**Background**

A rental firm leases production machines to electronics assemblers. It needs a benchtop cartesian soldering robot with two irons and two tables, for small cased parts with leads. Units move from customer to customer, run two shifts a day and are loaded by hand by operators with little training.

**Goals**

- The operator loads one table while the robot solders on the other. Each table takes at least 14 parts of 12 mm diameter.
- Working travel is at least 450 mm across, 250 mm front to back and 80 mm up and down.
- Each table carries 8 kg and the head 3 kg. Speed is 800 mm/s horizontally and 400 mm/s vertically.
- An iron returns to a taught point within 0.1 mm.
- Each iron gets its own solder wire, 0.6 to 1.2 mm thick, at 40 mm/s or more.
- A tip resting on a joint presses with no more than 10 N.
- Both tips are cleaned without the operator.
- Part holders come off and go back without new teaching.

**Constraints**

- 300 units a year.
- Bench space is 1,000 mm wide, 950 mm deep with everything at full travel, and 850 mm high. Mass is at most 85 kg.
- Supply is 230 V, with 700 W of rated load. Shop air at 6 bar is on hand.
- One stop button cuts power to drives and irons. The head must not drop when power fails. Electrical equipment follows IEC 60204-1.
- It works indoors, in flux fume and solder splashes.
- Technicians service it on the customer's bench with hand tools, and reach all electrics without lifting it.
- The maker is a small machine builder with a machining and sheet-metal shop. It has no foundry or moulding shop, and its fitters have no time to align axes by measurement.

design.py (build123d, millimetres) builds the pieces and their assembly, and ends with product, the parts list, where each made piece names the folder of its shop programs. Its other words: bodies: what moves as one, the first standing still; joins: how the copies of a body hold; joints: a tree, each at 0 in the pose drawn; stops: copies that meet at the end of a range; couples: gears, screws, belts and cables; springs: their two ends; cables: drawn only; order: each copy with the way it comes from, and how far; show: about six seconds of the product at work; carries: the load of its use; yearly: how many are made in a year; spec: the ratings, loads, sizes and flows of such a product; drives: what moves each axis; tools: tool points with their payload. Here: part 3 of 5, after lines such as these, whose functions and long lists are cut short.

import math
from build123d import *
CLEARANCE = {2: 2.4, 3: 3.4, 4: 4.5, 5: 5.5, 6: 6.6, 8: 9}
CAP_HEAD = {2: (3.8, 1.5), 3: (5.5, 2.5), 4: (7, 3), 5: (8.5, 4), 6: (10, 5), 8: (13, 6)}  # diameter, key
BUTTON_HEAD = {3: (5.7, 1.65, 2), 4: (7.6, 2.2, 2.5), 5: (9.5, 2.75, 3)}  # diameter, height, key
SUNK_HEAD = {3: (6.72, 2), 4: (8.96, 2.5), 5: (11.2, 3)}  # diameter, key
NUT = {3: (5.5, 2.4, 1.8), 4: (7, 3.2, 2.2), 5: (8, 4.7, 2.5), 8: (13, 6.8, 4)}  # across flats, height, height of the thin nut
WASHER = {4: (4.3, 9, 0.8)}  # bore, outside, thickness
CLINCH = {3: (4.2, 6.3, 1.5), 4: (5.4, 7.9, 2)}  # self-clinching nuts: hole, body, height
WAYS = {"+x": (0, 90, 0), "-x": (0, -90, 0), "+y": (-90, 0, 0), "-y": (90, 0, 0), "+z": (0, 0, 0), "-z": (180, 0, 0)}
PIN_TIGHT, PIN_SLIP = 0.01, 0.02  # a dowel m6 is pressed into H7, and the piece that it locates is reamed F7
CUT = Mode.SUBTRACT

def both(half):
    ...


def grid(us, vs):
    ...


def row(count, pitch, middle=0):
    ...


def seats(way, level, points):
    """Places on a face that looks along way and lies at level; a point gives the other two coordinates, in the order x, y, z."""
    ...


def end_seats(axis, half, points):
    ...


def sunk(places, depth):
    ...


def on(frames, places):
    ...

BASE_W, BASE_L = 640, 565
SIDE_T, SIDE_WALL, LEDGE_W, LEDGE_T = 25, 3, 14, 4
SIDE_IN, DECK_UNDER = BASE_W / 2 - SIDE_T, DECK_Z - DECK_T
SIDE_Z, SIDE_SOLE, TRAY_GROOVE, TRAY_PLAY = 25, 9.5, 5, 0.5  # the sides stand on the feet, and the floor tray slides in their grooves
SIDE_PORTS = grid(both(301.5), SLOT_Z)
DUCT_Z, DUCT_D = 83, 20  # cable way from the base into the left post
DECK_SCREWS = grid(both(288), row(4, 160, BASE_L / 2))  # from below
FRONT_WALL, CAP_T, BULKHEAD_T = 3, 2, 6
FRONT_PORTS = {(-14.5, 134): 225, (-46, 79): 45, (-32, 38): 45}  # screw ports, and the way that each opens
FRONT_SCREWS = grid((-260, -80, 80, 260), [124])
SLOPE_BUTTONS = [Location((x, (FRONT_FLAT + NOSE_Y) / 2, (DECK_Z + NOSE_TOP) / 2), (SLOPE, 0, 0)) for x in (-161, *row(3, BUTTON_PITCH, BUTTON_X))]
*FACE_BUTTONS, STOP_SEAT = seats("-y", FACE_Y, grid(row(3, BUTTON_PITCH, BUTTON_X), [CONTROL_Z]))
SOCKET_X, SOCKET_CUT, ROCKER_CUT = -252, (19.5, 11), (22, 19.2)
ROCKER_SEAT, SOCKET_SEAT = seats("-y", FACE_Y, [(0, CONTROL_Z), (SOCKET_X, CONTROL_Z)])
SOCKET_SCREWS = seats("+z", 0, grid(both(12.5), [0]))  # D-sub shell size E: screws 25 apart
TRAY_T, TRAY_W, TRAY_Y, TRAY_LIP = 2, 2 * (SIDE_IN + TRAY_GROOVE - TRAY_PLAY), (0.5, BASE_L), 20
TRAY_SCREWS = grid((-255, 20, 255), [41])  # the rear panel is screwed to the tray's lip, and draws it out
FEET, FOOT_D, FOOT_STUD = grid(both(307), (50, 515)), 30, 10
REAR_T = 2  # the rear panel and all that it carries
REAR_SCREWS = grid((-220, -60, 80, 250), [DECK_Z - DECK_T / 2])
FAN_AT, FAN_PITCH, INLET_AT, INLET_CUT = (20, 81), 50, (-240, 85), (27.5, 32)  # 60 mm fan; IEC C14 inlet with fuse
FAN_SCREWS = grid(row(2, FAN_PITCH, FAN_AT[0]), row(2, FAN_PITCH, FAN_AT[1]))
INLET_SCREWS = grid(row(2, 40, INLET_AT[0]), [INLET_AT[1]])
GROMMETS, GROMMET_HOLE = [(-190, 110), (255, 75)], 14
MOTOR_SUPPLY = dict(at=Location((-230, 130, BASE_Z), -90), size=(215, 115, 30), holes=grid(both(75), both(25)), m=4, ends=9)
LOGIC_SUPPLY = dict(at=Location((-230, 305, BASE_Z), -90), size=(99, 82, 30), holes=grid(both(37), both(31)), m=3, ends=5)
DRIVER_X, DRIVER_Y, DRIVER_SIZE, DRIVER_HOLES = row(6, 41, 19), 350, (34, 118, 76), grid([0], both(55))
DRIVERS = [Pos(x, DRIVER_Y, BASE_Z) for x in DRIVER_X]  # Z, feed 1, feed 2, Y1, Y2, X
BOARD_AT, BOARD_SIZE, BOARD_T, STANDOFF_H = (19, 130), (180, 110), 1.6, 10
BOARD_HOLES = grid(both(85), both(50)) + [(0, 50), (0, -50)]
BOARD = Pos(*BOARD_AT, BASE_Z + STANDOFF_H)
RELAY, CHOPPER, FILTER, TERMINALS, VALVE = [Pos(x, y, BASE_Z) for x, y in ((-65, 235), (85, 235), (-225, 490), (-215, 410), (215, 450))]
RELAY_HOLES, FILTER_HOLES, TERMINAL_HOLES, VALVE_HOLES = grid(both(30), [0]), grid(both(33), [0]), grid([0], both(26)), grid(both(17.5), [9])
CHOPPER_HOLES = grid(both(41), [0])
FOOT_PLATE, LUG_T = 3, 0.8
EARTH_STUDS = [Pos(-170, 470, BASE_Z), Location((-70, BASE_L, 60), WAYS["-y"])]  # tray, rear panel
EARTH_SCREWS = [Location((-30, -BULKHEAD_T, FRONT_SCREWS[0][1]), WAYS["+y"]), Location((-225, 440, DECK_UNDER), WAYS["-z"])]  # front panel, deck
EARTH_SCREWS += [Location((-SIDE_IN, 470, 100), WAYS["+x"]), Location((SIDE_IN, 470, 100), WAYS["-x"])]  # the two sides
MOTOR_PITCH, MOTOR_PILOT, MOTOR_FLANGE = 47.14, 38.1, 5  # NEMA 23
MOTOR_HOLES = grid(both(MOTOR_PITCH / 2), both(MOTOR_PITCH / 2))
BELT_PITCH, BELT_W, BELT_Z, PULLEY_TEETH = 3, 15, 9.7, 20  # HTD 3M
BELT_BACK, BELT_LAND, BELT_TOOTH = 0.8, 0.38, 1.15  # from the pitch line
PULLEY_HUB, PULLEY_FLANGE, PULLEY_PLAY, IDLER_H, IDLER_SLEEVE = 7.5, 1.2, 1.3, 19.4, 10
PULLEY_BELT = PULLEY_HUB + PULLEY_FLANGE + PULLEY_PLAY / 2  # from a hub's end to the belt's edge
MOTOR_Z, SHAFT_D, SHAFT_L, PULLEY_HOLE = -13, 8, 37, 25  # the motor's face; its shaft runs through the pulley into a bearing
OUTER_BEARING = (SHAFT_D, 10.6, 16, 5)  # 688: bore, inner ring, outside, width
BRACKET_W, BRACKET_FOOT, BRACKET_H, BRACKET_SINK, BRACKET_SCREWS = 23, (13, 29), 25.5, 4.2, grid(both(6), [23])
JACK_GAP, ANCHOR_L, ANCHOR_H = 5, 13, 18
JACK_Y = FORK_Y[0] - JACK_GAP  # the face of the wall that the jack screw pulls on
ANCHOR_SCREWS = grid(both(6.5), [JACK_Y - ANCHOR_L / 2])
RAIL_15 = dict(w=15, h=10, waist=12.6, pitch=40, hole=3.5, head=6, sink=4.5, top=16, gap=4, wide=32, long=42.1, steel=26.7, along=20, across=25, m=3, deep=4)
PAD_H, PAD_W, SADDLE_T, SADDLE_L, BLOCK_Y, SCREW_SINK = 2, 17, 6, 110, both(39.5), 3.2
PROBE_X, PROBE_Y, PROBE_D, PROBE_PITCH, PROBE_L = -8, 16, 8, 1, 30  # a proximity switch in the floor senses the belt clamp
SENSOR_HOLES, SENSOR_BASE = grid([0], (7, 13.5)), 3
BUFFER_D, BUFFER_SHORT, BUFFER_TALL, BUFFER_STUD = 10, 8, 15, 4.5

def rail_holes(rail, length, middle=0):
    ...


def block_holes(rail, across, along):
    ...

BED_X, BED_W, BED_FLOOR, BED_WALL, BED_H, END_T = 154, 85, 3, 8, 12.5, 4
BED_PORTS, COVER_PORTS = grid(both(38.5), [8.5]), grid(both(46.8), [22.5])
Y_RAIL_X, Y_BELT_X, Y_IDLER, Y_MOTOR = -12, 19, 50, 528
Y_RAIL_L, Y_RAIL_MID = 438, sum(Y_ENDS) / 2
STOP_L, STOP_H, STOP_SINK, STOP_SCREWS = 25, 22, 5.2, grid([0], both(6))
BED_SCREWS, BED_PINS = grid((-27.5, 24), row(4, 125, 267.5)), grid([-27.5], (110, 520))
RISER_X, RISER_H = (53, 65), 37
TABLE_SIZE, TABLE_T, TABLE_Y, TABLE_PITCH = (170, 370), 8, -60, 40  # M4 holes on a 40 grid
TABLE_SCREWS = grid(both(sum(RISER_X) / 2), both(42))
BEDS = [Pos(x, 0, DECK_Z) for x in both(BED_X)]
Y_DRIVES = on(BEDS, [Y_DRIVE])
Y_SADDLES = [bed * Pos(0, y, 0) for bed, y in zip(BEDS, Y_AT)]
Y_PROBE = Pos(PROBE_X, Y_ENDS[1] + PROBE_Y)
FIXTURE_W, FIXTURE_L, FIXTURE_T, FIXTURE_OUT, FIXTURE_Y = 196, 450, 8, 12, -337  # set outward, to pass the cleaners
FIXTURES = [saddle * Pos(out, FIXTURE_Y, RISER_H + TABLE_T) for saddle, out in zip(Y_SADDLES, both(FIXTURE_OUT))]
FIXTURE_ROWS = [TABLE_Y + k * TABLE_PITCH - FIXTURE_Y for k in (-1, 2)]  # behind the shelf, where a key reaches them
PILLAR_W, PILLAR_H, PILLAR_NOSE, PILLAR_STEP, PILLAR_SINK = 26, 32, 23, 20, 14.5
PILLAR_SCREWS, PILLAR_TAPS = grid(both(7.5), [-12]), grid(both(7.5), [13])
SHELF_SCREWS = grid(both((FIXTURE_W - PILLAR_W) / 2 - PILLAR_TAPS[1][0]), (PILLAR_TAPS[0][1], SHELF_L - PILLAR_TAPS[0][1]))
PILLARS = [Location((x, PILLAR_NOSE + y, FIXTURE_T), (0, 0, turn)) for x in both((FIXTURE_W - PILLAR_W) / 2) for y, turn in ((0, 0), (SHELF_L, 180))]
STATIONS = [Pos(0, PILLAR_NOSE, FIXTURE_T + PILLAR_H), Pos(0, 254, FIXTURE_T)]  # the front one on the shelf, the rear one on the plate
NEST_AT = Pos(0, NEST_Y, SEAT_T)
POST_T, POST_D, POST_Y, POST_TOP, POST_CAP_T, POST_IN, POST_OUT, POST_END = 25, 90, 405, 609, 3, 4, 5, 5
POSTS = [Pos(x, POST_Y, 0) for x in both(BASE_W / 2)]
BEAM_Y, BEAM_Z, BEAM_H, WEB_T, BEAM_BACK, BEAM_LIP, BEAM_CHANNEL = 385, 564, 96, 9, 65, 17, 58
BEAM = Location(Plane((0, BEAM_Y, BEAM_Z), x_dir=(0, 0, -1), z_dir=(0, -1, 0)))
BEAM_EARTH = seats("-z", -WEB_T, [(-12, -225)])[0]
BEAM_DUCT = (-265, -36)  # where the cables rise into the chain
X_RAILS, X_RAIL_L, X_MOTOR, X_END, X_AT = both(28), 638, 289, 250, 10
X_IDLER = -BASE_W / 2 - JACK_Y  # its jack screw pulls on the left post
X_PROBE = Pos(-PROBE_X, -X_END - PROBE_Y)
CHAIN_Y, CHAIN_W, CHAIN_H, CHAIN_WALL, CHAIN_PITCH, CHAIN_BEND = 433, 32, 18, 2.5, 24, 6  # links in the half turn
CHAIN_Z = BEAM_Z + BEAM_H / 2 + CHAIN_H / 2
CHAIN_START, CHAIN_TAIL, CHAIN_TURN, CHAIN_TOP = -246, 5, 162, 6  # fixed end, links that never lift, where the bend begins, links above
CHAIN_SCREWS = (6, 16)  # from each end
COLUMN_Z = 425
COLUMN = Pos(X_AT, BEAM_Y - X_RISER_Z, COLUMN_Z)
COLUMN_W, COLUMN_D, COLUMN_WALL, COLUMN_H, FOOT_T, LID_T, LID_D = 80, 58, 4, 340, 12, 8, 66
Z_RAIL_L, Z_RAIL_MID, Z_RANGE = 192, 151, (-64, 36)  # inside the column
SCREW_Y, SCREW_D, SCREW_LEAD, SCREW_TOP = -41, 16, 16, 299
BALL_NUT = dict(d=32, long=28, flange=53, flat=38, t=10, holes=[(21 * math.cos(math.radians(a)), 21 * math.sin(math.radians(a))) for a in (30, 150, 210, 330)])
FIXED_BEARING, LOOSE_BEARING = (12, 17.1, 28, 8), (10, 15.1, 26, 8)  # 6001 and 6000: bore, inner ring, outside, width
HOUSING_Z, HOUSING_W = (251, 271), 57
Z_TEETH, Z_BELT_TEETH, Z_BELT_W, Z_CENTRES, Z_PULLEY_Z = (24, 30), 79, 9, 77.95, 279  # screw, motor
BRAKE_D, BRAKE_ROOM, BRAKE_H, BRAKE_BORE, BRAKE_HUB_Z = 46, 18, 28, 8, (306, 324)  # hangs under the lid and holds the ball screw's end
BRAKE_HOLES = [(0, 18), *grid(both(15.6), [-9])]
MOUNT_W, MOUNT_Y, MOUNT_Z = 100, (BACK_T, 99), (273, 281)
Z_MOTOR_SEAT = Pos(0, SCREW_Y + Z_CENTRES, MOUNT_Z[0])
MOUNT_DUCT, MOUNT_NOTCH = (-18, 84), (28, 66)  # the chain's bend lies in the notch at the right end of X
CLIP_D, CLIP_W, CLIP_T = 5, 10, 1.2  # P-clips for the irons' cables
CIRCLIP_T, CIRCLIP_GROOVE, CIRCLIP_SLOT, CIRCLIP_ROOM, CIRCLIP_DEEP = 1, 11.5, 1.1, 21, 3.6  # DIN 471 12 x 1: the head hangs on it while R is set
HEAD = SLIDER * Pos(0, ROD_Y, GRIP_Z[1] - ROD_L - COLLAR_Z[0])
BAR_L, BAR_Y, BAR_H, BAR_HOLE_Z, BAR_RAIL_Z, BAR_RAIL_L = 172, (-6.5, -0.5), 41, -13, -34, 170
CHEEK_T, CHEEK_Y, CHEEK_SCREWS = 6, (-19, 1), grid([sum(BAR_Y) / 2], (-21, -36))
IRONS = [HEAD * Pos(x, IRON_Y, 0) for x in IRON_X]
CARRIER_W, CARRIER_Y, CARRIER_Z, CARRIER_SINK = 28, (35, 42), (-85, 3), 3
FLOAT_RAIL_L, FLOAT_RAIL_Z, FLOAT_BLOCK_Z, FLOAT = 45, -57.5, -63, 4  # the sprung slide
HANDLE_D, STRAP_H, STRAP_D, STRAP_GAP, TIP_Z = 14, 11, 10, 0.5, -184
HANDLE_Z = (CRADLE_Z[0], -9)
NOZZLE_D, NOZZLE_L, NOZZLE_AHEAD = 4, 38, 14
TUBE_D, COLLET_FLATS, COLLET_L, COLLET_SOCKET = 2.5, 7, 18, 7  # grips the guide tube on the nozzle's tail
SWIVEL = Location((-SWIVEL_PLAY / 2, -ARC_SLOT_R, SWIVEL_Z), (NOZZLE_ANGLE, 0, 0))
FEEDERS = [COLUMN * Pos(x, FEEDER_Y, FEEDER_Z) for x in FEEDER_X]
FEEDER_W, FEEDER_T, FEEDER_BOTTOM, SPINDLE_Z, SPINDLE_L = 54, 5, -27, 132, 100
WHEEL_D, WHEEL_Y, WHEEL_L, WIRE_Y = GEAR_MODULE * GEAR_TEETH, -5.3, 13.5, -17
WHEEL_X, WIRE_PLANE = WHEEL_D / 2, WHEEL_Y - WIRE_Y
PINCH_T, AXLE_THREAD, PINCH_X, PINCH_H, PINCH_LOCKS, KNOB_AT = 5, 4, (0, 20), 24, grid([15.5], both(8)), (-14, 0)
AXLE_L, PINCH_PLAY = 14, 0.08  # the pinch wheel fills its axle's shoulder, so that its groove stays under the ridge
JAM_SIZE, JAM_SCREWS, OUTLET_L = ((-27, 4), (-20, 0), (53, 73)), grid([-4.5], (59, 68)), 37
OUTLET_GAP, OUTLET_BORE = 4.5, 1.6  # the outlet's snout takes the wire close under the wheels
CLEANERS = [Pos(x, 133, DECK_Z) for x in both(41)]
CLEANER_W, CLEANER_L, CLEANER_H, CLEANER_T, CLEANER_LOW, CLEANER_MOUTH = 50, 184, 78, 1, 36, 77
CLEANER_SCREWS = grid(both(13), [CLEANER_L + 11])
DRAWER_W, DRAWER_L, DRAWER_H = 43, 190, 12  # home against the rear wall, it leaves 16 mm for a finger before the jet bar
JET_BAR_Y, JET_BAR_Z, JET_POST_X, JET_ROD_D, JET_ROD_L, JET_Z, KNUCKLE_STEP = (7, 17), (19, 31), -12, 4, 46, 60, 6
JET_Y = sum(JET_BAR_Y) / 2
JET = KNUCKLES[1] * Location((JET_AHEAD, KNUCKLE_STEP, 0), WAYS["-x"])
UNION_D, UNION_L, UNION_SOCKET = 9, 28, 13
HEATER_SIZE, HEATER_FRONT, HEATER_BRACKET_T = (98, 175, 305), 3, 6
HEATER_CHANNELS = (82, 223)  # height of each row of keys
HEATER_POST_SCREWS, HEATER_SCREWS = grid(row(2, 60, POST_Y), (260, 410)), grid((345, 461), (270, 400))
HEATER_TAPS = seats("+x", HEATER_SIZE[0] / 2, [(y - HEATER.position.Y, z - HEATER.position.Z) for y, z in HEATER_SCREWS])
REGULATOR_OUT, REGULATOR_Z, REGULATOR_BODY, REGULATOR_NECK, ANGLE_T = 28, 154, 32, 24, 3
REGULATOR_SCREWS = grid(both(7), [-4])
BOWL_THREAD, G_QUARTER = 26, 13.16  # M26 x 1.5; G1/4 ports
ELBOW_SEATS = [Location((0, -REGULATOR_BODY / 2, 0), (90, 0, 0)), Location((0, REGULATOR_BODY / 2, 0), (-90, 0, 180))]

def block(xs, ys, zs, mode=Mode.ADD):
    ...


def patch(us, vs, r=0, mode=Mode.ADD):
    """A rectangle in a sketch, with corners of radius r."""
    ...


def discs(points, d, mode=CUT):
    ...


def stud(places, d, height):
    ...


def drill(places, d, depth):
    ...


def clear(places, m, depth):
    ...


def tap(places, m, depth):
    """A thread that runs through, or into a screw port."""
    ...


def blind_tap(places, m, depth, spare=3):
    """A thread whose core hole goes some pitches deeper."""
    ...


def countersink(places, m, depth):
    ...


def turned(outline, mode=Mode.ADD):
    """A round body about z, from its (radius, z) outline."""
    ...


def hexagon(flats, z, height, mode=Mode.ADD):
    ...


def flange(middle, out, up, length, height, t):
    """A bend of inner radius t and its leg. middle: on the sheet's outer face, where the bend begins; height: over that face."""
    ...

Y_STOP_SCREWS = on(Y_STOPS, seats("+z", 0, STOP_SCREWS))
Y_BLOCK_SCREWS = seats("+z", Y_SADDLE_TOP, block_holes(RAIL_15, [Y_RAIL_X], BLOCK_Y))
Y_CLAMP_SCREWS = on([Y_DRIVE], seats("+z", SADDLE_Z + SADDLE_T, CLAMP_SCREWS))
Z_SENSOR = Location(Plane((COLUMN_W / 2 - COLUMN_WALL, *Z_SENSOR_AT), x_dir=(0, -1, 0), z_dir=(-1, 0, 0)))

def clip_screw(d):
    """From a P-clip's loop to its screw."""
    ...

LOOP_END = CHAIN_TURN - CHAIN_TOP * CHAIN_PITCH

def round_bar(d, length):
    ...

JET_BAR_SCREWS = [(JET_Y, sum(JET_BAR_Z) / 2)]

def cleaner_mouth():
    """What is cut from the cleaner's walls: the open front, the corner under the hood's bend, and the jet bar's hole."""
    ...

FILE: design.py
def make_cleaner_body():  # too deep for the brake as one channel, so its right wall is welded on
    t, x = CLEANER_T, CLEANER_W / 2
    with BuildPart() as body:
        with BuildSketch():
            patch((2 * t - x, x - t), (0, CLEANER_L))
            patch(both(x - 4 * t), (1, CLEANER_L + 19), 2)
            discs(CLEANER_SCREWS, CLEARANCE[4])
        extrude(amount=t)
        flange((2 * t - x, CLEANER_L / 2, 0), (-1, 0, 0), (0, 0, 1), CLEANER_L, CLEANER_H, t)
        extrude(cleaner_mouth(), amount=x, both=True, mode=CUT)
    return body.part


def make_cleaner_side():
    x = CLEANER_W / 2
    with BuildPart() as side:
        block((x - CLEANER_T, x), (0, CLEANER_L), (0, CLEANER_H))
        extrude(cleaner_mouth(), amount=x, both=True, mode=CUT)
    return side.part


def make_cleaner_hood():
    t = CLEANER_T
    vents = [(x, 31 + z) for x, z in grid(row(7, 4.6), row(7, 4.6)) if math.hypot(x, z) < 15]
    with BuildPart() as hood:
        block(both(CLEANER_W / 2), (CLEANER_MOUTH, CLEANER_L - t), (CLEANER_H, CLEANER_H + t))
        flange((0, CLEANER_L - t, CLEANER_H + t), (0, 1, 0), (0, 0, -1), CLEANER_W, CLEANER_H, t)
        drill(seats("+y", CLEANER_L + t, vents), 3.2, t)
    return hood.part


def make_dross_drawer():
    t, x = CLEANER_T, DRAWER_W / 2 - 2 * CLEANER_T
    with BuildPart() as drawer:
        block(both(x), (0, DRAWER_L), (t, 2 * t))
        for side in both(1):
            flange((side * x, DRAWER_L / 2, t), (side, 0, 0), (0, 0, 1), DRAWER_L - 3, DRAWER_H, t)
            flange((0, DRAWER_L * (side > 0), t), (0, side, 0), (0, 0, 1), 2 * x - 3, DRAWER_H, t)
    return drawer.part


def make_jet_bar():
    half, depth = CLEANER_W / 2 - CLEANER_T, JET_BAR_Y[1] - JET_BAR_Y[0]
    with BuildPart() as bar:
        block(both(half), JET_BAR_Y, JET_BAR_Z)
        drill([Pos(JET_POST_X, JET_Y, JET_BAR_Z[1])], JET_ROD_D + 0.1, JET_BAR_Z[1] - JET_BAR_Z[0])
        tap(seats("-y", JET_BAR_Y[0], [(JET_POST_X, JET_BAR_SCREWS[0][1])]), 3, depth / 2)
        tap(seats("-y", JET_BAR_Y[0], grid(row(3, 8, 4), [JET_BAR_SCREWS[0][1]])), 3, depth)
        blind_tap(seats("+x", half, JET_BAR_SCREWS) + seats("-x", -half, JET_BAR_SCREWS), 3, 6)
    return bar.part


def make_jet_rod():
    return round_bar(JET_ROD_D, JET_ROD_L)


def make_knuckle():  # holds two rods at a right angle
    with BuildPart() as knuckle:
        block(both(4), (-6, KNUCKLE_STEP + 6), both(4))
        drill([Pos(0, 0, 4)] + seats("+x", 4, [(KNUCKLE_STEP, 0)]), JET_ROD_D + 0.1, 8)
        tap(seats("-y", -6, [(0, 0)]) + seats("+y", KNUCKLE_STEP + 6, [(0, 0)]), 3, 6)
    return knuckle.part


# ================================================================ brackets
HEATER_BRACKET_X = -BASE_W / 2 - POST_T


def make_heater_bracket():
    with BuildPart() as bracket:
        with BuildSketch(Plane.YZ):
            patch((335, 471), (240, 430), 4)
            patch((392, 418), (280, 390), 8, CUT)
            discs(HEATER_SCREWS, CLEARANCE[4])
        extrude(amount=-HEATER_BRACKET_T)
        countersink(seats("-x", -HEATER_BRACKET_T, HEATER_POST_SCREWS), 4, HEATER_BRACKET_T)
    return bracket.part


def make_regulator_bracket():
    t, level = ANGLE_T, REGULATOR_BODY / 2
    with BuildPart() as bracket:
        with BuildSketch(Plane.XY.offset(level)):
            patch((2 * t - REGULATOR_OUT, 0), both(17))
            Circle(17)
            Circle(REGULATOR_NECK / 2 + 0.25, mode=CUT)
        extrude(amount=t)
        flange((2 * t - REGULATOR_OUT, 0, level + t), (-1, 0, 0), (0, 0, -1), 34, 32, t)
        clear(seats("-x", -REGULATOR_OUT, REGULATOR_SCREWS), 4, t)
    return bracket.part


# ================================================================ bought: fasteners
def thread_of(name):
    """Diameter and length, from a name such as "Cap screw M4x10"."""
    return [int(n) for n in name.rpartition(" M")[2].split("x")]


def shank(m, length):
    return [(m / 2, 0.12 * m - length), (0.38 * m, -length), (0, -length)]


def make_fastener(name):
    kind, (m, *length) = name.rpartition(" M")[0], thread_of(name)
    with BuildPart() as fastener:
        if kind == "Cap screw":
            d, key = CAP_HEAD[m]
            turned([(0, m), (0.45 * d, m), (d / 2, 0.9 * m), (d / 2, 0), (m / 2, 0), *shank(m, *length)])
            hexagon(key, m, -0.55 * m, CUT)
        elif kind == "Button screw":
            d, height, key = BUTTON_HEAD[m]
            with BuildSketch(Plane.XZ) as half:
                with BuildLine():
                    rim = Polyline((d / 2, 0.15 * height), (d / 2, 0), (m / 2, 0), *shank(m, *length), (0, height), (0.22 * d, height))
                    RadiusArc(rim @ 1, rim @ 0, 0.6 * d)
                make_face()
            revolve(half.sketch, Axis.Z)
            hexagon(key, height, -0.6 * height, CUT)
        elif kind == "Sunk screw":
            d, key = SUNK_HEAD[m]
            turned([(0, 0), (d / 2, 0), (m / 2, (m - d) / 2), *shank(m, *length)])
            hexagon(key, 0, -0.4 * m, CUT)
        elif kind in ("Set screw", "Stem"):
            turned([(0, 0), (m / 2, 0), *shank(m, *length)])
            if kind == "Set screw":
                hexagon(m / 2, 0, -m / 2, CUT)
        elif kind == "Thumb screw":
            turned([(0, 6), (5, 6), (5.5, 5.5), (5.5, 2), (4, 2), (4, 0), (m / 2, 0), *shank(m, *length)])
        elif kind == "Washer":
            bore, outside, t = WASHER[m]
            turned([(bore / 2, 0), (outside / 2, 0), (outside / 2, t), (bore / 2, t)])
        elif kind == "Nylon nut":
            flats, height = NUT[m][:2]
            hexagon(flats, 0, height)
            turned([(0, height), (0.47 * flats, height), (0.4 * flats, 1.15 * m), (0, 1.15 * m)])
            drill([Rot(180, 0, 0)], m, 2 * m)
        else:
            hexagon(NUT[m][0], 0, NUT[m][1 + (kind == "Thin nut")])
            drill([Rot(180, 0, 0)], m, m)
    return fastener.part


def ring(bore, outside, height):
    with BuildPart() as part:
        turned([(bore / 2, 0), (outside / 2, 0), (outside / 2, height), (bore / 2, height)])
    return part.part


def hex_ring(bore, flats, height):
    with BuildPart() as part:
        hexagon(flats, 0, height)
        drill([Pos(0, 0, height)], bore, height)
    return part.part


def make_slot_nut():
    with BuildPart() as nut:
        block(both(6.75), both(11), (-6.4, 0))
        chamfer(nut.edges().filter_by(Axis.Y).group_by(Axis.Z)[0], 2)
        block(both(3.9), both(11), (0, 1.2))
        tap([Pos(0, 0, 1.2)], 8, 8)
    return nut.part


def make_rubber_foot():
    with BuildPart() as foot:
        turned([(0, FOOT_STUD), (4, FOOT_STUD), (4, 0), (FOOT_D / 2, 0), (FOOT_D / 2, -SIDE_Z), (0, -SIDE_Z)])
    return foot.part


def make_buffer(height):
    with BuildPart() as buffer:
        turned([(0, height), (BUFFER_D / 2, height), (BUFFER_D / 2, 0), (2, 0), *shank(4, BUFFER_STUD)])
    return buffer.part


def make_clinch_nut(m):
    hole, body, height = CLINCH[m]
    with BuildPart() as nut:
        turned([(m / 2, -0.9), (hole / 2, -0.9), (hole / 2, 0), (body / 2, 0), (body / 2, height), (m / 2, height)])
    return nut.part


def make_clinch_stud():
    with BuildPart() as clinch:
        turned([(0, 0), (2, 0), *[(r, -z) for r, z in shank(4, 12)]])
    return clinch.part


def make_dowel(name):
    d, length = [int(n) for n in name.rpartition(" ")[2].split("x")]
    with BuildPart() as dowel:
        Cylinder((d + PIN_TIGHT) / 2, length, align=(Align.CENTER, Align.CENTER, Align.MIN))
        chamfer(dowel.edges().filter_by(GeomType.CIRCLE), d / 10)
    return dowel.part


def make_circlip():
    inner, lug, gap = CIRCLIP_GROOVE / 2, 3.3, 3.3
    with BuildPart() as clip:
        with BuildSketch():
            discs([(0, 0.4)], 2 * inner + 2.9, Mode.ADD)
            patch(both(gap / 2 + 3.4), (-inner - lug, -0.6 * inner))
            Circle(inner + lug, mode=Mode.INTERSECT)
            Circle(inner, mode=CUT)
            patch(both(gap / 2), (-2 * inner, 0), mode=CUT)
            discs(grid(both(3.35), [-6.5]), 1.7)
        extrude(amount=CIRCLIP_T)
    return clip.part


def make_axle_screw():
    with BuildPart() as screw:
        turned([(0, AXLE_L + 4), (4.5, AXLE_L + 4), (4.5, AXLE_L), (2.48, AXLE_L), (2.48, 0), (2, 0), *shank(4, AXLE_THREAD)])
        hexagon(2.5, AXLE_L + 4, -2.5, CUT)
    return screw.part


# ================================================================ bought: guides and drives
def rail_section(rail, length, play=0):
    w, waist, h = rail["w"] / 2 + play, rail["waist"] / 2 + play, rail["h"]
    with BuildPart() as bar:
        with BuildSketch(Plane.XZ):
            Polygon((0, 0), (w, 0), (w, 0.45 * h), (waist, 0.58 * h), (waist, 0.68 * h), (w, 0.8 * h), (w, h + play), (0, h + play), align=None)
            mirror(about=Plane.YZ)
        extrude(amount=length / 2, both=True)
    return bar.part


def make_rail(rail, length):
    with BuildPart() as bar:
        add(rail_section(rail, length))
        holes = seats("+z", rail["h"], grid([0], rail_holes(rail, length)))
        drill(holes, rail["head"], rail["sink"])
        drill(holes, rail["hole"], rail["h"])
    return bar.part


def make_block(rail):
    with BuildPart() as carriage:
        block(both(rail["wide"] / 2), both(rail["steel"] / 2), (rail["gap"], rail["top"]))
        block(both(rail["wide"] / 2 - 0.4), both(rail["long"] / 2), (rail["gap"], rail["top"] - 0.5))
        add(rail_section(rail, rail["long"], 0.15), mode=CUT)
        tap(seats("+z", rail["top"], block_holes(rail, [0], [0])), rail["m"], rail["deep"])
    return carriage.part


MOTOR_SOCKET, FEED_SOCKET = 35, 27  # from the axis to the mouth of a motor's socket


def motor_case(side, length, pilot, shaft):
    with BuildPart() as case:
        with BuildSketch() as section:
            Rectangle(side, side)
            chamfer(section.vertices(), side / 14)
        extrude(amount=-length)
        stud([Location()], *pilot)
        drill([Pos(0, 0, pilot[1])], shaft + 0.1, pilot[1] + 8)
    return case.part


def make_axis_motor(length, socket=-1):  # NEMA 23; socket: the side that takes the lead's keyed plug
    with BuildPart() as motor:
        add(motor_case(56.4, length, (MOTOR_PILOT, 1.6), 8))
        with BuildSketch(Plane.XY.offset(-MOTOR_FLANGE)):
            with Locations(*grid(both(MOTOR_PITCH / 2 + 5), both(MOTOR_PITCH / 2 + 5))):
                RectangleRounded(19.6, 19.6, 4.8)
        extrude(amount=-length, mode=CUT)
        drill(seats("+z", 0, MOTOR_HOLES), 5.1, MOTOR_FLANGE)
        block(both(8), (socket * 28, socket * MOTOR_SOCKET), (2 - length, 12 - length))
    return motor.part


def make_feed_motor():  # NEMA 17
    with BuildPart() as motor:
        add(motor_case(42.3, 40, (22, 2), 5))
        tap(seats("+z", 0, grid(both(15.5), both(15.5))), 3, 4.5)
        block(both(8), (21, FEED_SOCKET), (-39, -31))
    return motor.part


def make_shaft(d, length, flat):
    with BuildPart() as shaft:
        stud([Pos(0, 0, -7.9)], d, length + 7.9)
        block(both(d), (d / 2 - 0.5, d), (length - flat, length), CUT)
    return shaft.part


def make_axis_shaft():  # two flats under the pulley; the journal beyond them is bonded into its bearing
    flats, journal = row(2, 8, BELT_Z - MOTOR_Z), IDLER_H - MOTOR_Z
    with BuildPart() as shaft:
        stud([Pos(0, 0, -7.9)], SHAFT_D, journal + 7.9)
        stud([Pos(0, 0, journal)], SHAFT_D - 0.02, SHAFT_L - journal)
        chamfer(shaft.edges().group_by(Axis.Z)[-1], 0.3)
        block(both(SHAFT_D), (SHAFT_D / 2 - 0.5, SHAFT_D), flats, CUT)
        block((SHAFT_D / 2 - 0.5, SHAFT_D), both(SHAFT_D), flats, CUT)
    return shaft.part


def pitch_radius(teeth):
    return teeth * BELT_PITCH / (2 * math.pi)


def toothed_wheel(teeth, width):
    """A flanged HTD 3M wheel; z = 0 is the belt's middle."""
    r, half = pitch_radius(teeth) - BELT_LAND, (width + PULLEY_PLAY) / 2
    with BuildPart() as wheel:
        with BuildSketch():
            Circle(r)
            with PolarLocations(r - 0.1, teeth, 180 / teeth):
                Circle(BELT_TOOTH, mode=CUT)
        extrude(amount=half, both=True)
        stud([Pos(0, 0, half), Pos(0, 0, -half - PULLEY_FLANGE)], 2 * r + 4.5, PULLEY_FLANGE)
    return wheel.part


def make_pulley(teeth, width, bore):  # z = 0 is the hub's end
    with BuildPart() as pulley:
        with Locations((0, 0, PULLEY_BELT + width / 2)):
            add(toothed_wheel(teeth, width))
        stud([Location()], bore + 7, PULLEY_HUB)
        drill([Rot(180, 0, 0)], bore, 2 * PULLEY_BELT + width)
        tap(seats("+y", bore / 2 + 3.5, [(0, PULLEY_HUB / 2)]), 4, 5)
    return pulley.part


PULLEY_SCREWS = seats("+y", SHAFT_D / 2 + 3.5, [(0, BELT_Z)]) + seats("+x", SHAFT_D / 2 + 3.5, [(0, BELT_Z)])


def make_axis_pulley():  # hubless: its two set screws lie between the flanges, where a key reaches them
    with BuildPart() as pulley:
        with Locations((0, 0, BELT_Z)):
            add(toothed_wheel(PULLEY_TEETH, BELT_W))
        stud([Location()], OUTER_BEARING[1] - 0.2, IDLER_H)
        drill([Pos(0, 0, IDLER_H)], SHAFT_D, IDLER_H)
        tap(sunk(PULLEY_SCREWS, -2), 4, 7)
    return pulley.part


def make_idler():
    with BuildPart() as idler:
        add(toothed_wheel(PULLEY_TEETH, BELT_W))
        Cylinder(IDLER_SLEEVE / 2 + 0.03, IDLER_H, mode=CUT)
    return idler.part


def make_belt(teeth, centres, width):
    """A belt round two wheels on the y axis; z = 0 is its middle. The teeth that lie in the wheels are left out."""
    radii = [pitch_radius(n) for n in teeth]
    lean = math.degrees(math.asin((radii[1] - radii[0]) / centres))
    runs = [Rot(0, 0, -side * lean) * Pos(side * radii[0], 0) for side in both(1)]
    length = centres * math.cos(math.radians(lean))
    tooth = [(0, -0.95), (BELT_TOOTH, -0.45), (BELT_TOOTH, 0.45), (0, 0.95)]
    toothed = [(-BELT_LAND - rise, (k + 0.5) * BELT_PITCH + along) for k in range(2, round(length / BELT_PITCH) - 2) for rise, along in tooth]
    with BuildPart() as belt:
        with BuildSketch(Plane.XY.offset(-width / 2)):
            for out, between, mode in ((BELT_BACK, [], Mode.ADD), (-BELT_LAND, toothed, CUT)):
                left, right = [[(run * Pos(side * x, y)).position for x, y in ((out, 0), *between, (out, length))] for run, side in zip(runs, both(1))]
                with BuildLine():
                    Polyline(*right)
                    ThreePointArc(right[-1], (0, centres + radii[1] + out), left[-1])
                    Polyline(*left[::-1])
                    ThreePointArc(left[0], (0, -radii[0] - out), right[0])
                make_face(mode=mode)
        extrude(amount=width)
    return belt.part


BEARINGS_Z = HOUSING_Z[1] - 2 * FIXED_BEARING[3]


def make_ball_screw():  # the foot's journal is 10 m5
    with BuildPart() as screw:
        turned([(0, 3), (5.005, 3), (5.005, FOOT_T), (7, FOOT_T), (7, FOOT_T + 2), (SCREW_D / 2, FOOT_T + 2), (SCREW_D / 2, BEARINGS_Z), (6, BEARINGS_Z), (6, Z_PULLEY_Z), (5, Z_PULLEY_Z), (5, SCREW_TOP), (BRAKE_BORE / 2, SCREW_TOP), (BRAKE_BORE / 2, BRAKE_HUB_Z[1]), (0, BRAKE_HUB_Z[1])])
        block(both(5), (4.5, 5), (Z_PULLEY_Z, SCREW_TOP), CUT)
        block(both(5), (BRAKE_BORE / 2 - 0.5, BRAKE_BORE / 2), (SCREW_TOP, BRAKE_HUB_Z[1]), CUT)
    return screw.part


def make_ball_nut():
    with BuildPart() as nut:
        with BuildSketch():
            Circle(BALL_NUT["flange"] / 2)
            Rectangle(BALL_NUT["flange"], BALL_NUT["flat"], mode=Mode.INTERSECT)
            discs(BALL_NUT["holes"], CLEARANCE[4])
        extrude(amount=-BALL_NUT["t"])
        stud([Location()], BALL_NUT["d"] - 0.02, BALL_NUT["long"])
        drill([Pos(0, 0, BALL_NUT["long"])], SCREW_D + 0.1, BALL_NUT["long"] + BALL_NUT["t"])
    return nut.part


def make_lock_nut():
    height = Z_PULLEY_Z - HOUSING_Z[1] - 1
    with BuildPart() as nut:
        stud([Location()], 16.5, 2.5)
        hexagon(17, 2.5, height - 2.5)
        drill([Pos(0, 0, height)], FIXED_BEARING[0], height)
    return nut.part


def make_screw_brake():
    with BuildPart() as brake:
        add(ring(BRAKE_ROOM, BRAKE_D, BRAKE_H))
        tap(seats("+z", BRAKE_H, BRAKE_HOLES), 3, 7)
    return brake.part


def make_brake_hub():  # turns the brake's friction disc
    with BuildPart() as hub:
        add(ring(BRAKE_BORE, BRAKE_BORE + 7, BRAKE_HUB_Z[1] - BRAKE_HUB_Z[0]))
        tap(hub_seat(BRAKE_BORE), 4, 5)
    return hub.part


def inner_ring(bearing):
    return ring(bearing[0], bearing[1], bearing[3])


def outer_ring(bearing):
    return ring(bearing[1] + 0.1, bearing[2], bearing[3])


def make_home_switch():
    with BuildPart() as switch:
        block(both(6.5), both(3), (0, 11))
        block(both(2.5), both(3), (SENSOR_BASE, 11), CUT)
        block(both(4), (0, 16.5), (0, SENSOR_BASE))
        drill(seats("+z", SENSOR_BASE, SENSOR_HOLES), 3.2, SENSOR_BASE)
    return switch.part


def make_proximity_switch():
    with BuildPart() as switch:
        turned([(0, 0), (3.3, 0), (PROBE_D / 2, -0.7), (PROBE_D / 2, 3 - PROBE_L), (2.5, 3 - PROBE_L), (2.5, -PROBE_L), (0, -PROBE_L)])
    return switch.part


def chain_link(inner, top=True):
    half, wall = CHAIN_W / 2 - inner, CHAIN_WALL
    with BuildPart() as link:
        with BuildSketch(Plane.XZ.offset(half), Plane.XZ.offset(wall - half)):
            SlotCenterToCenter(CHAIN_PITCH, CHAIN_H - 0.4 * inner)
        extrude(amount=-wall)
        for side in (-1, 1)[:1 + top]:
            block(both(8 if top else 11), both(half - 1), (side * (CHAIN_H / 2 - 2), side * CHAIN_H / 2))
    return link.part


def chain(headings):
    """Links from a fixed end at the origin, each with its heading in the xz plane."""
    pin = Vector()
    with BuildPart() as links:
        for k, heading in enumerate(headings):
            link = Location(pin, (0, -heading, 0))
            with Locations(link * Pos(CHAIN_PITCH / 2, 0, 0)):
                add(chain_link(k % 2, k > 0))
            pin = (link * Pos(CHAIN_PITCH, 0, 0)).position
        for y in row(4, 6):  # the comb that the cables are tied to
            block((-6, 2), row(2, 3, y), (-CHAIN_H / 2, 2 - CHAIN_H / 2))
        clear(seats("+z", 2 - CHAIN_H / 2, grid(CHAIN_SCREWS, [0])), 3, 2)
    return links.part


def make_chain_tail():
    return chain([0] * CHAIN_TAIL)


def make_chain_loop():
    return chain([0] * CHAIN_TOP + [-180 * (k + 0.5) / CHAIN_BEND for k in range(CHAIN_BEND)])


# ================================================================ bought: controls and electrics
def make_button_body():
    with BuildPart() as body:
        turned([(0, -3), (6.1, -3), (6.1, 2), (8, 2), (9, 1), (9, 0), (8, 0), (8, -26), (0, -26)])
        for x in both(3):
            block(row(2, 0.5, x), both(1.4), (-33, -26))
    return body.part


def make_stop_body():
    with BuildPart() as body:
        turned([(0, 0), (5.1, 0), (5.1, 5), (10, 5), (10, 0), (8, 0), (8, -22), (0, -22)])
        for x, y in grid(both(3), both(3)):
            block(row(2, 0.5, x), row(2, 2.8, y), (-28, -22))
    return body.part


def make_stop_head():
    with BuildPart() as head:
        turned([(0, 21), (13.5, 21), (13.5, 13), (9, 10), (5, 10), (5, 4), (0, 4)])
        fillet(head.edges().group_by(Axis.Z)[-1], 5)
    return head.part


def make_rocker_body():
    with BuildPart() as body:
        block(both(12), both(10.5), (0, 2))
        with BuildSketch():
            RectangleRounded(*ROCKER_CUT, 2.2)
        extrude(amount=-14)
        block(both(9.1), both(7.1), (-3, 2), CUT)
        for x in both(ROCKER_CUT[0] / 2):  # the catches
            block(row(2, 0.8, x), both(3), (-FRONT_WALL - 2, -FRONT_WALL))
        for x, y in grid(both(5), both(3.5)):
            block(row(2, 4.8, x), row(2, 0.8, y), (-21, -14))
    return body.part


def make_rocker():
    with BuildPart() as rocker:
        with BuildSketch(Plane.YZ):
            Polygon((-7, -3), (7, -3), (7, 2.5), (0, 3), (-7, 6), align=None)
        extrude(amount=9, both=True)
    return rocker.part


def make_pendant_socket():  # D-sub shell size E, 15 poles
    with BuildPart() as socket:
        with BuildSketch():
            RectangleRounded(30.8, 12.5, 1)
            discs([(p.position.X, 0) for p in SOCKET_SCREWS], 3.1)
        extrude(amount=0.8)
        with BuildSketch():
            Trapezoid(17, 7.9, 80, rotation=180)
        extrude(amount=6.5)
        block(both(9), both(4.5), (-9, 0))
    return socket.part


def make_socket_insert():
    with BuildPart() as insert:
        with BuildSketch(Plane.XY.offset(6.5)):
            Trapezoid(15.6, 6.7, 80, rotation=180)
            discs(grid(row(5, 2.3), row(3, 2)), 1)
        extrude(amount=0.5)
    return insert.part

def make_mains_inlet():
    with BuildPart() as inlet:
        with BuildSketch():
            RectangleRounded(50, 36, 8)
            discs(grid(both(20), [0]), CLEARANCE[3])
        extrude(amount=3)
        with BuildSketch():
            RectangleRounded(INLET_CUT[0] - 0.4, INLET_CUT[1] - 0.4, 2)
        extrude(amount=-24)
        block(both(12.2), (-3, 13.3), (-14, 3), CUT)
        for x, y in ((-7, 3), (7, 3), (0, 7)):
            block(row(2, 2, x), row(2, 4, y), (-14, 1))
    return inlet.part


def make_fan():
    with BuildPart() as fan:
        with BuildSketch():
            RectangleRounded(60, 60, 4)
            Circle(28.5, mode=CUT)
            Circle(13)
            with PolarLocations(21, 7):
                Rectangle(18, 3, rotation=25)
            discs(grid(both(FAN_PITCH / 2), both(FAN_PITCH / 2)), CLEARANCE[4])
        extrude(amount=25)
    return fan.part


def make_grommet(bore):
    r, lip = GROMMET_HOLE / 2, GROMMET_HOLE / 2 + 1.2
    with BuildPart() as grommet:
        turned([(bore / 2, 2), (r + 2, 2), (r + 2, 0), (r, 0), (r, -REAR_T), (lip, -REAR_T), (r, -REAR_T - 2), (bore / 2, -REAR_T - 2)])
    return grommet.part


def make_bush(hole, length):  # 0.3 larger than its hole
    r = hole / 2 + 0.15
    with BuildPart() as bush:
        turned([(r - 1, 0.8), (r + 1, 0.8), (r + 1, 0), (r, 0), (r, -length), (r - 1, -length)])
    return bush.part


def make_earth_lug():
    with BuildPart() as lug:
        add(ring(4.3, 8, LUG_T))
        block(both(2), (3, 9), (0, LUG_T))
        stud(seats("+y", 8, [(0, 2)]), 4.4, 8)
    return lug.part


def make_cable_clip(d):
    with BuildPart() as clip:
        with BuildSketch(Plane.XZ):
            patch((0, clip_screw(d) + 5), (0, 2 * CLIP_T))
            discs([(0, CLIP_T + d / 2)], d + 2 * CLIP_T, Mode.ADD)
            discs([(0, CLIP_T + d / 2)], d)
        extrude(amount=CLIP_W / 2, both=True)
        drill([Pos(clip_screw(d), 0, 2 * CLIP_T)], 4.4, 2 * CLIP_T)
    return clip.part


def make_supply(supply):
    length, width, height = supply["size"]
    with BuildPart() as case:
        block(both(length / 2), both(width / 2), (0, height))
        block((-length / 2, 14 - length / 2), both(width / 2 - 1), (height / 2, height), CUT)  # over the terminals
        stud(seats("+z", height / 2, grid([7 - length / 2], row(supply["ends"], 9.5))), 6, 2)
        tap(seats("-z", 0, supply["holes"]), supply["m"], supply["m"] + 2)
    return case.part


def footed(size, foot, holes, m):
    """A case on a flat foot with screw holes."""
    with BuildPart() as case:
        block(both(size[0] / 2), both(size[1] / 2), (0, size[2]))
        block(both(foot[0] / 2), both(foot[1] / 2), (0, FOOT_PLATE))
        clear(seats("+z", FOOT_PLATE, holes), m, FOOT_PLATE)
    return case.part


def make_driver():
    w, length, h = DRIVER_SIZE
    with BuildPart() as driver:
        add(footed((w, length - 20, h), (w, length), DRIVER_HOLES, 4))
        for z in row(8, 8, h / 2 + 4):  # cooling fins
            block((-w / 2, 8 - w / 2), both(length), row(2, 4, z), CUT)
        for y in both(22):  # signal and power plugs
            block((3, 12), row(2, 32, y), (h, h + 8))
    return driver.part


def make_terminal_block():
    with BuildPart() as terminals:
        add(footed((16, 44, 15), (16, 60), TERMINAL_HOLES, 3))
        drill(seats("+z", 15, grid(both(4), row(8, 5))), 3.2, 4)
    return terminals.part


def make_air_valve():
    with BuildPart() as valve:
        block((-32, 32), (-13, 14), (0, 18))
        block((32, 63), (-15, 37), (0, 18))  # coil and plug
        stud(seats("-y", -13, [(0, 9)]) + seats("+y", 14, [(0, 9)]), 12, 16)  # push-in fittings
        clear(seats("+z", 18, VALVE_HOLES), 3, 18)
    return valve.part


def make_air_branch():
    with BuildPart() as branch:
        turned([(0, -24), (6, -24), (6, 0), (8, 0), (8, 5), (6, 5), (6, 20), (0, 20)])
        stud(seats("-y", 6, grid(both(5), [20])), 11, 26)
    return branch.part


def make_air_union():
    with BuildPart() as union:
        add(ring(3, UNION_D, UNION_L))
        drill([Pos(0, 0, UNION_L), Rot(180, 0, 0)], NOZZLE_D, UNION_SOCKET)
    return union.part


def make_jam_sensor():
    with BuildPart() as sensor:
        block(*JAM_SIZE)
        drill([Pos(0, WIRE_Y, JAM_SIZE[2][1])], 2.5, 20)
        clear(seats("-y", JAM_SIZE[1][0], JAM_SCREWS), 3, 20)
    return sensor.part


def make_tube_outlet():
    mouth, bore = FEEDER_BOTTOM + OUTLET_GAP, OUTLET_BORE / 2
    with BuildPart() as outlet:
        turned([(bore, mouth), (1.1, mouth), (2, mouth + 2.5), (2, -7), (3, -7), (3, 0), (3.2, 0), (3.2, 22), (4, 22), (4, 30), (2.5, 30), (2.5, OUTLET_L), (bore, OUTLET_L)])
        hexagon(8, 0, 10)
        drill([Pos(0, 0, 10)], OUTLET_BORE, 10)
    return outlet.part


def make_tube_collet():  # two nuts close its ferrules on the nozzle and on the tube
    with BuildPart() as collet:
        stud([Location()], COLLET_FLATS - 1, COLLET_L)
        for z in (0, COLLET_L - 6):
            hexagon(COLLET_FLATS, z, 6)
        drill([Rot(180, 0, 0)], NOZZLE_D, COLLET_SOCKET)
        drill([Pos(0, 0, COLLET_L)], TUBE_D, COLLET_L)
    return collet.part


# ================================================================ bought: irons, heater controller and air regulator
def make_iron_handle():
    with BuildPart() as handle:
        turned([(0, HANDLE_Z[0]), (HANDLE_D / 2, HANDLE_Z[0]), (HANDLE_D / 2, HANDLE_Z[1] - 4), (3.5, HANDLE_Z[1]), (3, HANDLE_Z[1] + 18), (0, HANDLE_Z[1] + 18)])
    return handle.part


def make_iron_heater():
    with BuildPart() as heater:
        turned([(0, TIP_Z), (0.5, TIP_Z), (2.5, TIP_Z + 14), (2.5, -163), (4.5, -162), (4.5, -142), (8, -139), (8, -121), (5.5, -119), (5.5, HANDLE_Z[0]), (0, HANDLE_Z[0])])
    return heater.part


def make_heater_case():
    w, d, h = HEATER_SIZE
    with BuildPart() as case:
        with BuildSketch(Plane.XZ.offset(-HEATER_FRONT)):
            patch(both(w / 2), (0, h), 2)
        extrude(amount=HEATER_FRONT - d)
        tap(HEATER_TAPS, 4, 8)
    return case.part


def make_heater_front():
    w, d, h = HEATER_SIZE
    with BuildPart() as front:
        with BuildSketch(Plane.XZ):
            patch(both(w / 2), (0, h), 2)
        extrude(amount=-HEATER_FRONT)
    return front.part


def tile(width, height, t):
    with BuildPart() as part:
        with BuildSketch():
            RectangleRounded(width, height, 1)
        extrude(amount=t)
    return part.part


def make_regulator_body():
    half = REGULATOR_BODY / 2
    with BuildPart() as body:
        block(both(half), both(half), both(half))
        chamfer(body.edges().filter_by(Axis.Z), 4)
        turned([(0, half), (REGULATOR_NECK / 2, half), (REGULATOR_NECK / 2, 29), (11.5, 29), (11, 54), (9.5, 56), (0, 56)])
        with BuildSketch(Plane.XY) as gauge:
            Polygon((half, 0), (half, 6), (23, 6), (23, 15), (27, 19), (49, 19), (51, 17), (51, 0), align=None)
        revolve(gauge.sketch, Axis.X)
        tap(seats("-z", -half, [(0, 0)]), BOWL_THREAD, 6)
        tap(ELBOW_SEATS, G_QUARTER, 8)
    return body.part


def make_regulator_bowl():
    top = -REGULATOR_BODY / 2
    with BuildPart() as bowl:
        turned([(0, top + 5), (BOWL_THREAD / 2, top + 5), (BOWL_THREAD / 2, top), (15, top), (15, top - 36), (10, top - 46), (4, top - 46), (4, top - 56), (0, top - 56)])
    return bowl.part


def make_air_elbow():
    with BuildPart() as elbow:
        hexagon(14, 0, 6)
        stud([Location()], 11, 21)
        stud([Pos(0, 0, -7)], G_QUARTER, 7)
        stud([Location((0, 3, 15), WAYS["+y"]) * Pos(0, 0, -26)], 12, 26)
    return elbow.part


# ================================================================ places
HERE = [Location()]
Y_RAILS = on(BEDS, [Pos(Y_RAIL_X, Y_RAIL_MID, BED_FLOOR + PAD_H)])
X_RAIL_SEATS = on([BEAM], seats("+z", PAD_H, grid(X_RAILS, [0])))
Z_RAIL = on([COLUMN], seats("-y", -COLUMN_WALL - PAD_H, [(0, Z_RAIL_MID)]))
BAR_RAIL = on(on([HEAD], seats("-y", BAR_Y[0], [(0, BAR_RAIL_Z)])), [Rot(0, 0, 90)])
FLOAT_RAILS = on(IRONS, seats("-y", CARRIER_Y[0], [(0, FLOAT_RAIL_Z)]))
Y_END_PLATES = on(BEDS, [Pos(0, END_T / 2), Pos(0, BASE_L - END_T / 2)])
BELT_AXES = [(Y_DRIVES[0], Y_IDLER, Y_MOTOR), (Y_DRIVES[1], Y_IDLER, Y_MOTOR), (BEAM, X_IDLER, X_MOTOR)]  # Y1, Y2, X
IDLERS = [axis * Pos(0, idler) for axis, idler, motor in BELT_AXES]
PULLEYS = [axis * Pos(0, motor) for axis, idler, motor in BELT_AXES]
MOTORS = sunk(PULLEYS, -MOTOR_Z)
PROBES = on(Y_DRIVES, [Y_PROBE]) + [BEAM * X_PROBE]
PROBE_NUTS = [probe * seats("-z", back, [(0, 0)])[0] for probe, back in zip(PROBES, (MOTOR_Z, MOTOR_Z, -WEB_T))]
Z_SWITCH = COLUMN * Z_SENSOR
Z_MOTOR, Z_SCREW = COLUMN * Z_MOTOR_SEAT, COLUMN * Pos(0, SCREW_Y)
Z_PULLEYS = [Z_SCREW * Pos(0, 0, Z_PULLEY_Z), Z_MOTOR * Pos(0, 0, Z_PULLEY_Z - MOUNT_Z[0])]
FIXED_BEARINGS = on([Z_SCREW], [Pos(0, 0, BEARINGS_Z + k * FIXED_BEARING[3]) for k in range(2)])
FOOT_BEARING = Z_SCREW * Pos(0, 0, FOOT_T - LOOSE_BEARING[3])
SCREW_BRAKE, BRAKE_HUB = Z_SCREW * Pos(0, 0, COLUMN_H - LID_T - BRAKE_H), Z_SCREW * Pos(0, 0, BRAKE_HUB_Z[0])
FIXTURE_STATIONS = on(FIXTURES, STATIONS)
FIXTURE_SEATS = [fixture * Pos(math.copysign(TABLE_PITCH / 2, out) - out, 0, FIXTURE_T) for fixture, out in zip(FIXTURES, both(FIXTURE_OUT))]
NESTS = on(FIXTURE_STATIONS, [NEST_AT])
CHEEKS = on([HEAD], [Pos(x, 0) for x in both((BAR_L + CHEEK_T) / 2)])
FEED_MOTORS = on(FEEDERS, seats("-y", FEEDER_T, [(-WHEEL_X, 0)]))
BLADE_WHEELS, PINCH_WHEELS = [on(FEEDERS, seats("-y", WHEEL_Y, [(x, 0)])) for x in both(WHEEL_X)]
SPINDLES = on(FEEDERS, seats("-y", 0, [(0, SPINDLE_Z)]))
BUTTONS = SLOPE_BUTTONS + FACE_BUTTONS
FAN = seats("-y", BASE_L, [FAN_AT])[0]
TAIL = Pos(CHAIN_START, CHAIN_Y, CHAIN_Z)
LOOP = Pos(LOOP_END, CHAIN_Y, COLUMN_Z + MOUNT_Z[1] + CHAIN_H / 2)
RELAY_SIZE, CHOPPER_SIZE, FILTER_SIZE = (45, 58, 57), (70, 50, 30), (54, 50, 30)
EARTH_POINTS = EARTH_STUDS + EARTH_SCREWS + [BEAM * BEAM_EARTH]
COLLETS = on(IRONS, [SWIVEL * Pos(0, 0, NOZZLE_L - NOZZLE_AHEAD - COLLET_SOCKET)])
UNIONS = on(CLEANERS, [JET * Pos(0, 0, NOZZLE_L - UNION_SOCKET)])
KEY_ROWS = seats("-y", 0, grid(row(3, 17), HEATER_CHANNELS))


def post_seats(way, level, points):
    """The same seats on the left and on the right post; way and level as on the right one."""
    other = {"+x": "-x", "-x": "+x"}[way]
    return on(POSTS[:1], seats(other, -level, points)) + on(POSTS[1:], seats(way, level, points))


REAR_BUSHES = seats("+y", BASE_L + REAR_T, GROMMETS)
SIDE_BUSH = post_seats("-x", -SIDE_T, [(0, DUCT_Z)])[0]
DUCT_BUSHES = post_seats("-x", 0, [(0, BEAM_Z)])[:1] + on([BEAM], seats("-x", -BEAM_H / 2, [BEAM_DUCT]))
MOUNT_BUSH = COLUMN * Pos(*MOUNT_DUCT, MOUNT_Z[1])


def rail_seats(rail, length):
    return seats("+z", rail["h"] - rail["sink"], grid([0], rail_holes(rail, length)))


def hub_seat(bore):
    return seats("+y", bore / 2 + 3.5, [(0, PULLEY_HUB / 2)])


# Every screw and nut on a table, the carriage or a pulley is set with medium thread locker, unless it holds a setting that the operator changes.
FASTENERS = {
    "deck": ("Cap screw M4x10", HERE, seats("-z", DECK_UNDER - LEDGE_T, DECK_SCREWS)),
    "bulkhead": ("Cap screw M5x16", HERE, seats("-y", -BULKHEAD_T, SIDE_PORTS)),
    "front": ("Cap screw M4x12", HERE, seats("+y", 0, FRONT_SCREWS)),
    "front caps": ("Button screw M3x10", HERE, end_seats("x", BASE_W / 2, FRONT_PORTS)),
    "socket": ("Button screw M3x6", [SOCKET_SEAT], sunk(SOCKET_SCREWS, -0.8)),
    "tray": ("Button screw M4x8", HERE, seats("+y", BASE_L + REAR_T, TRAY_SCREWS)),
    "motor supply": ("Button screw M4x6", [MOTOR_SUPPLY["at"]], seats("-z", -TRAY_T, MOTOR_SUPPLY["holes"])),
    "logic supply": ("Button screw M3x6", [LOGIC_SUPPLY["at"]], seats("-z", -TRAY_T, LOGIC_SUPPLY["holes"])),
    "drivers": ("Button screw M4x8", DRIVERS, seats("+z", FOOT_PLATE, DRIVER_HOLES)),
    "relay": ("Button screw M4x8", [RELAY], seats("+z", FOOT_PLATE, RELAY_HOLES)),
    "chopper": ("Button screw M4x8", [CHOPPER], seats("+z", FOOT_PLATE, CHOPPER_HOLES)),
    "filter": ("Button screw M4x8", [FILTER], seats("+z", FOOT_PLATE, FILTER_HOLES)),
    "terminals": ("Button screw M3x8", [TERMINALS], seats("+z", FOOT_PLATE, TERMINAL_HOLES)),
    "valve": ("Cap screw M3x25", [VALVE], seats("+z", 18, VALVE_HOLES)),
    "earth nut": ("Nut M4", EARTH_STUDS, [Pos(0, 0, 2 * LUG_T)]),
    "earth screw": ("Button screw M4x6", EARTH_POINTS[2:], [Pos(0, 0, 2 * LUG_T)]),
    "board": ("Button screw M3x6", [BOARD], seats("+z", BOARD_T, BOARD_HOLES)),
    "fan": ("Button screw M4x35", HERE, seats("+y", BASE_L + REAR_T, FAN_SCREWS)),
    "fan nuts": ("Nut M4", HERE, seats("-y", BASE_L - 25, FAN_SCREWS)),
    "inlet": ("Button screw M3x8", HERE, seats("+y", BASE_L + REAR_T + 3, INLET_SCREWS)),
    "rear sides": ("Button screw M5x12", HERE, seats("+y", BASE_L + REAR_T, SIDE_PORTS)),
    "rear deck": ("Button screw M4x10", HERE, seats("+y", BASE_L + REAR_T, REAR_SCREWS)),
    "bed": ("Button screw M4x12", BEDS, seats("+z", BED_FLOOR, BED_SCREWS)),
    "Y rail": ("Cap screw M3x10", Y_RAILS, rail_seats(RAIL_15, Y_RAIL_L)),
    "Y ends": ("Button screw M4x12", BEDS, seats("-y", 0, BED_PORTS + COVER_PORTS) + seats("+y", BASE_L, BED_PORTS + COVER_PORTS)),
    "Y blocks": ("Cap screw M3x6", Y_SADDLES, sunk(Y_BLOCK_SCREWS, SCREW_SINK)),
    "Y clamp": ("Cap screw M3x8", Y_SADDLES, sunk(Y_CLAMP_SCREWS, SCREW_SINK)),
    "table": ("Cap screw M5x12", Y_SADDLES, seats("+z", RISER_H + TABLE_T - 5.2, TABLE_SCREWS)),
    "Y stops": ("Cap screw M5x30", BEDS, sunk(Y_STOP_SCREWS, STOP_SINK - STOP_H)),
    "Y motor": ("Cap screw M5x12", MOTORS[:2], seats("-z", -MOTOR_FLANGE, MOTOR_HOLES)),
    "X motor": ("Cap screw M5x16", MOTORS[2:], seats("-z", -MOTOR_FLANGE, MOTOR_HOLES)),
    "pulley": ("Set screw M4x4", PULLEYS, PULLEY_SCREWS),
    "pulley bracket": ("Cap screw M4x30", PULLEYS, seats("+z", BRACKET_H - BRACKET_SINK, BRACKET_SCREWS)),
    "home switch": ("Button screw M3x6", [Z_SWITCH], seats("+z", SENSOR_BASE, SENSOR_HOLES)),
    "anchor": ("Cap screw M4x30", IDLERS[:2], seats("+z", ANCHOR_H, ANCHOR_SCREWS)),
    "Y jack": ("Cap screw M5x25", IDLERS[:2], seats("-y", JACK_Y - ANCHOR_L, [(0, BELT_Z)])),
    "X jack": ("Cap screw M5x16", IDLERS[2:], seats("-y", JACK_Y - POST_IN, [(0, BELT_Z)])),
    "jack nut": ("Thin nut M5", IDLERS, seats("+y", JACK_Y, [(0, BELT_Z)])),
    "fixture washers": ("Washer M4", FIXTURE_SEATS, seats("+z", 0, grid(both(TABLE_PITCH), FIXTURE_ROWS))),
    "fixture": ("Cap screw M4x16", FIXTURE_SEATS, seats("+z", WASHER[4][2], grid(both(TABLE_PITCH), FIXTURE_ROWS))),
    "pillars": ("Cap screw M4x25", FIXTURES, on(PILLARS, seats("+z", PILLAR_H - PILLAR_SINK, PILLAR_SCREWS))),
    "shelf": ("Cap screw M4x20", FIXTURES, on(STATIONS[:1], seats("+z", 0, SHELF_SCREWS))),
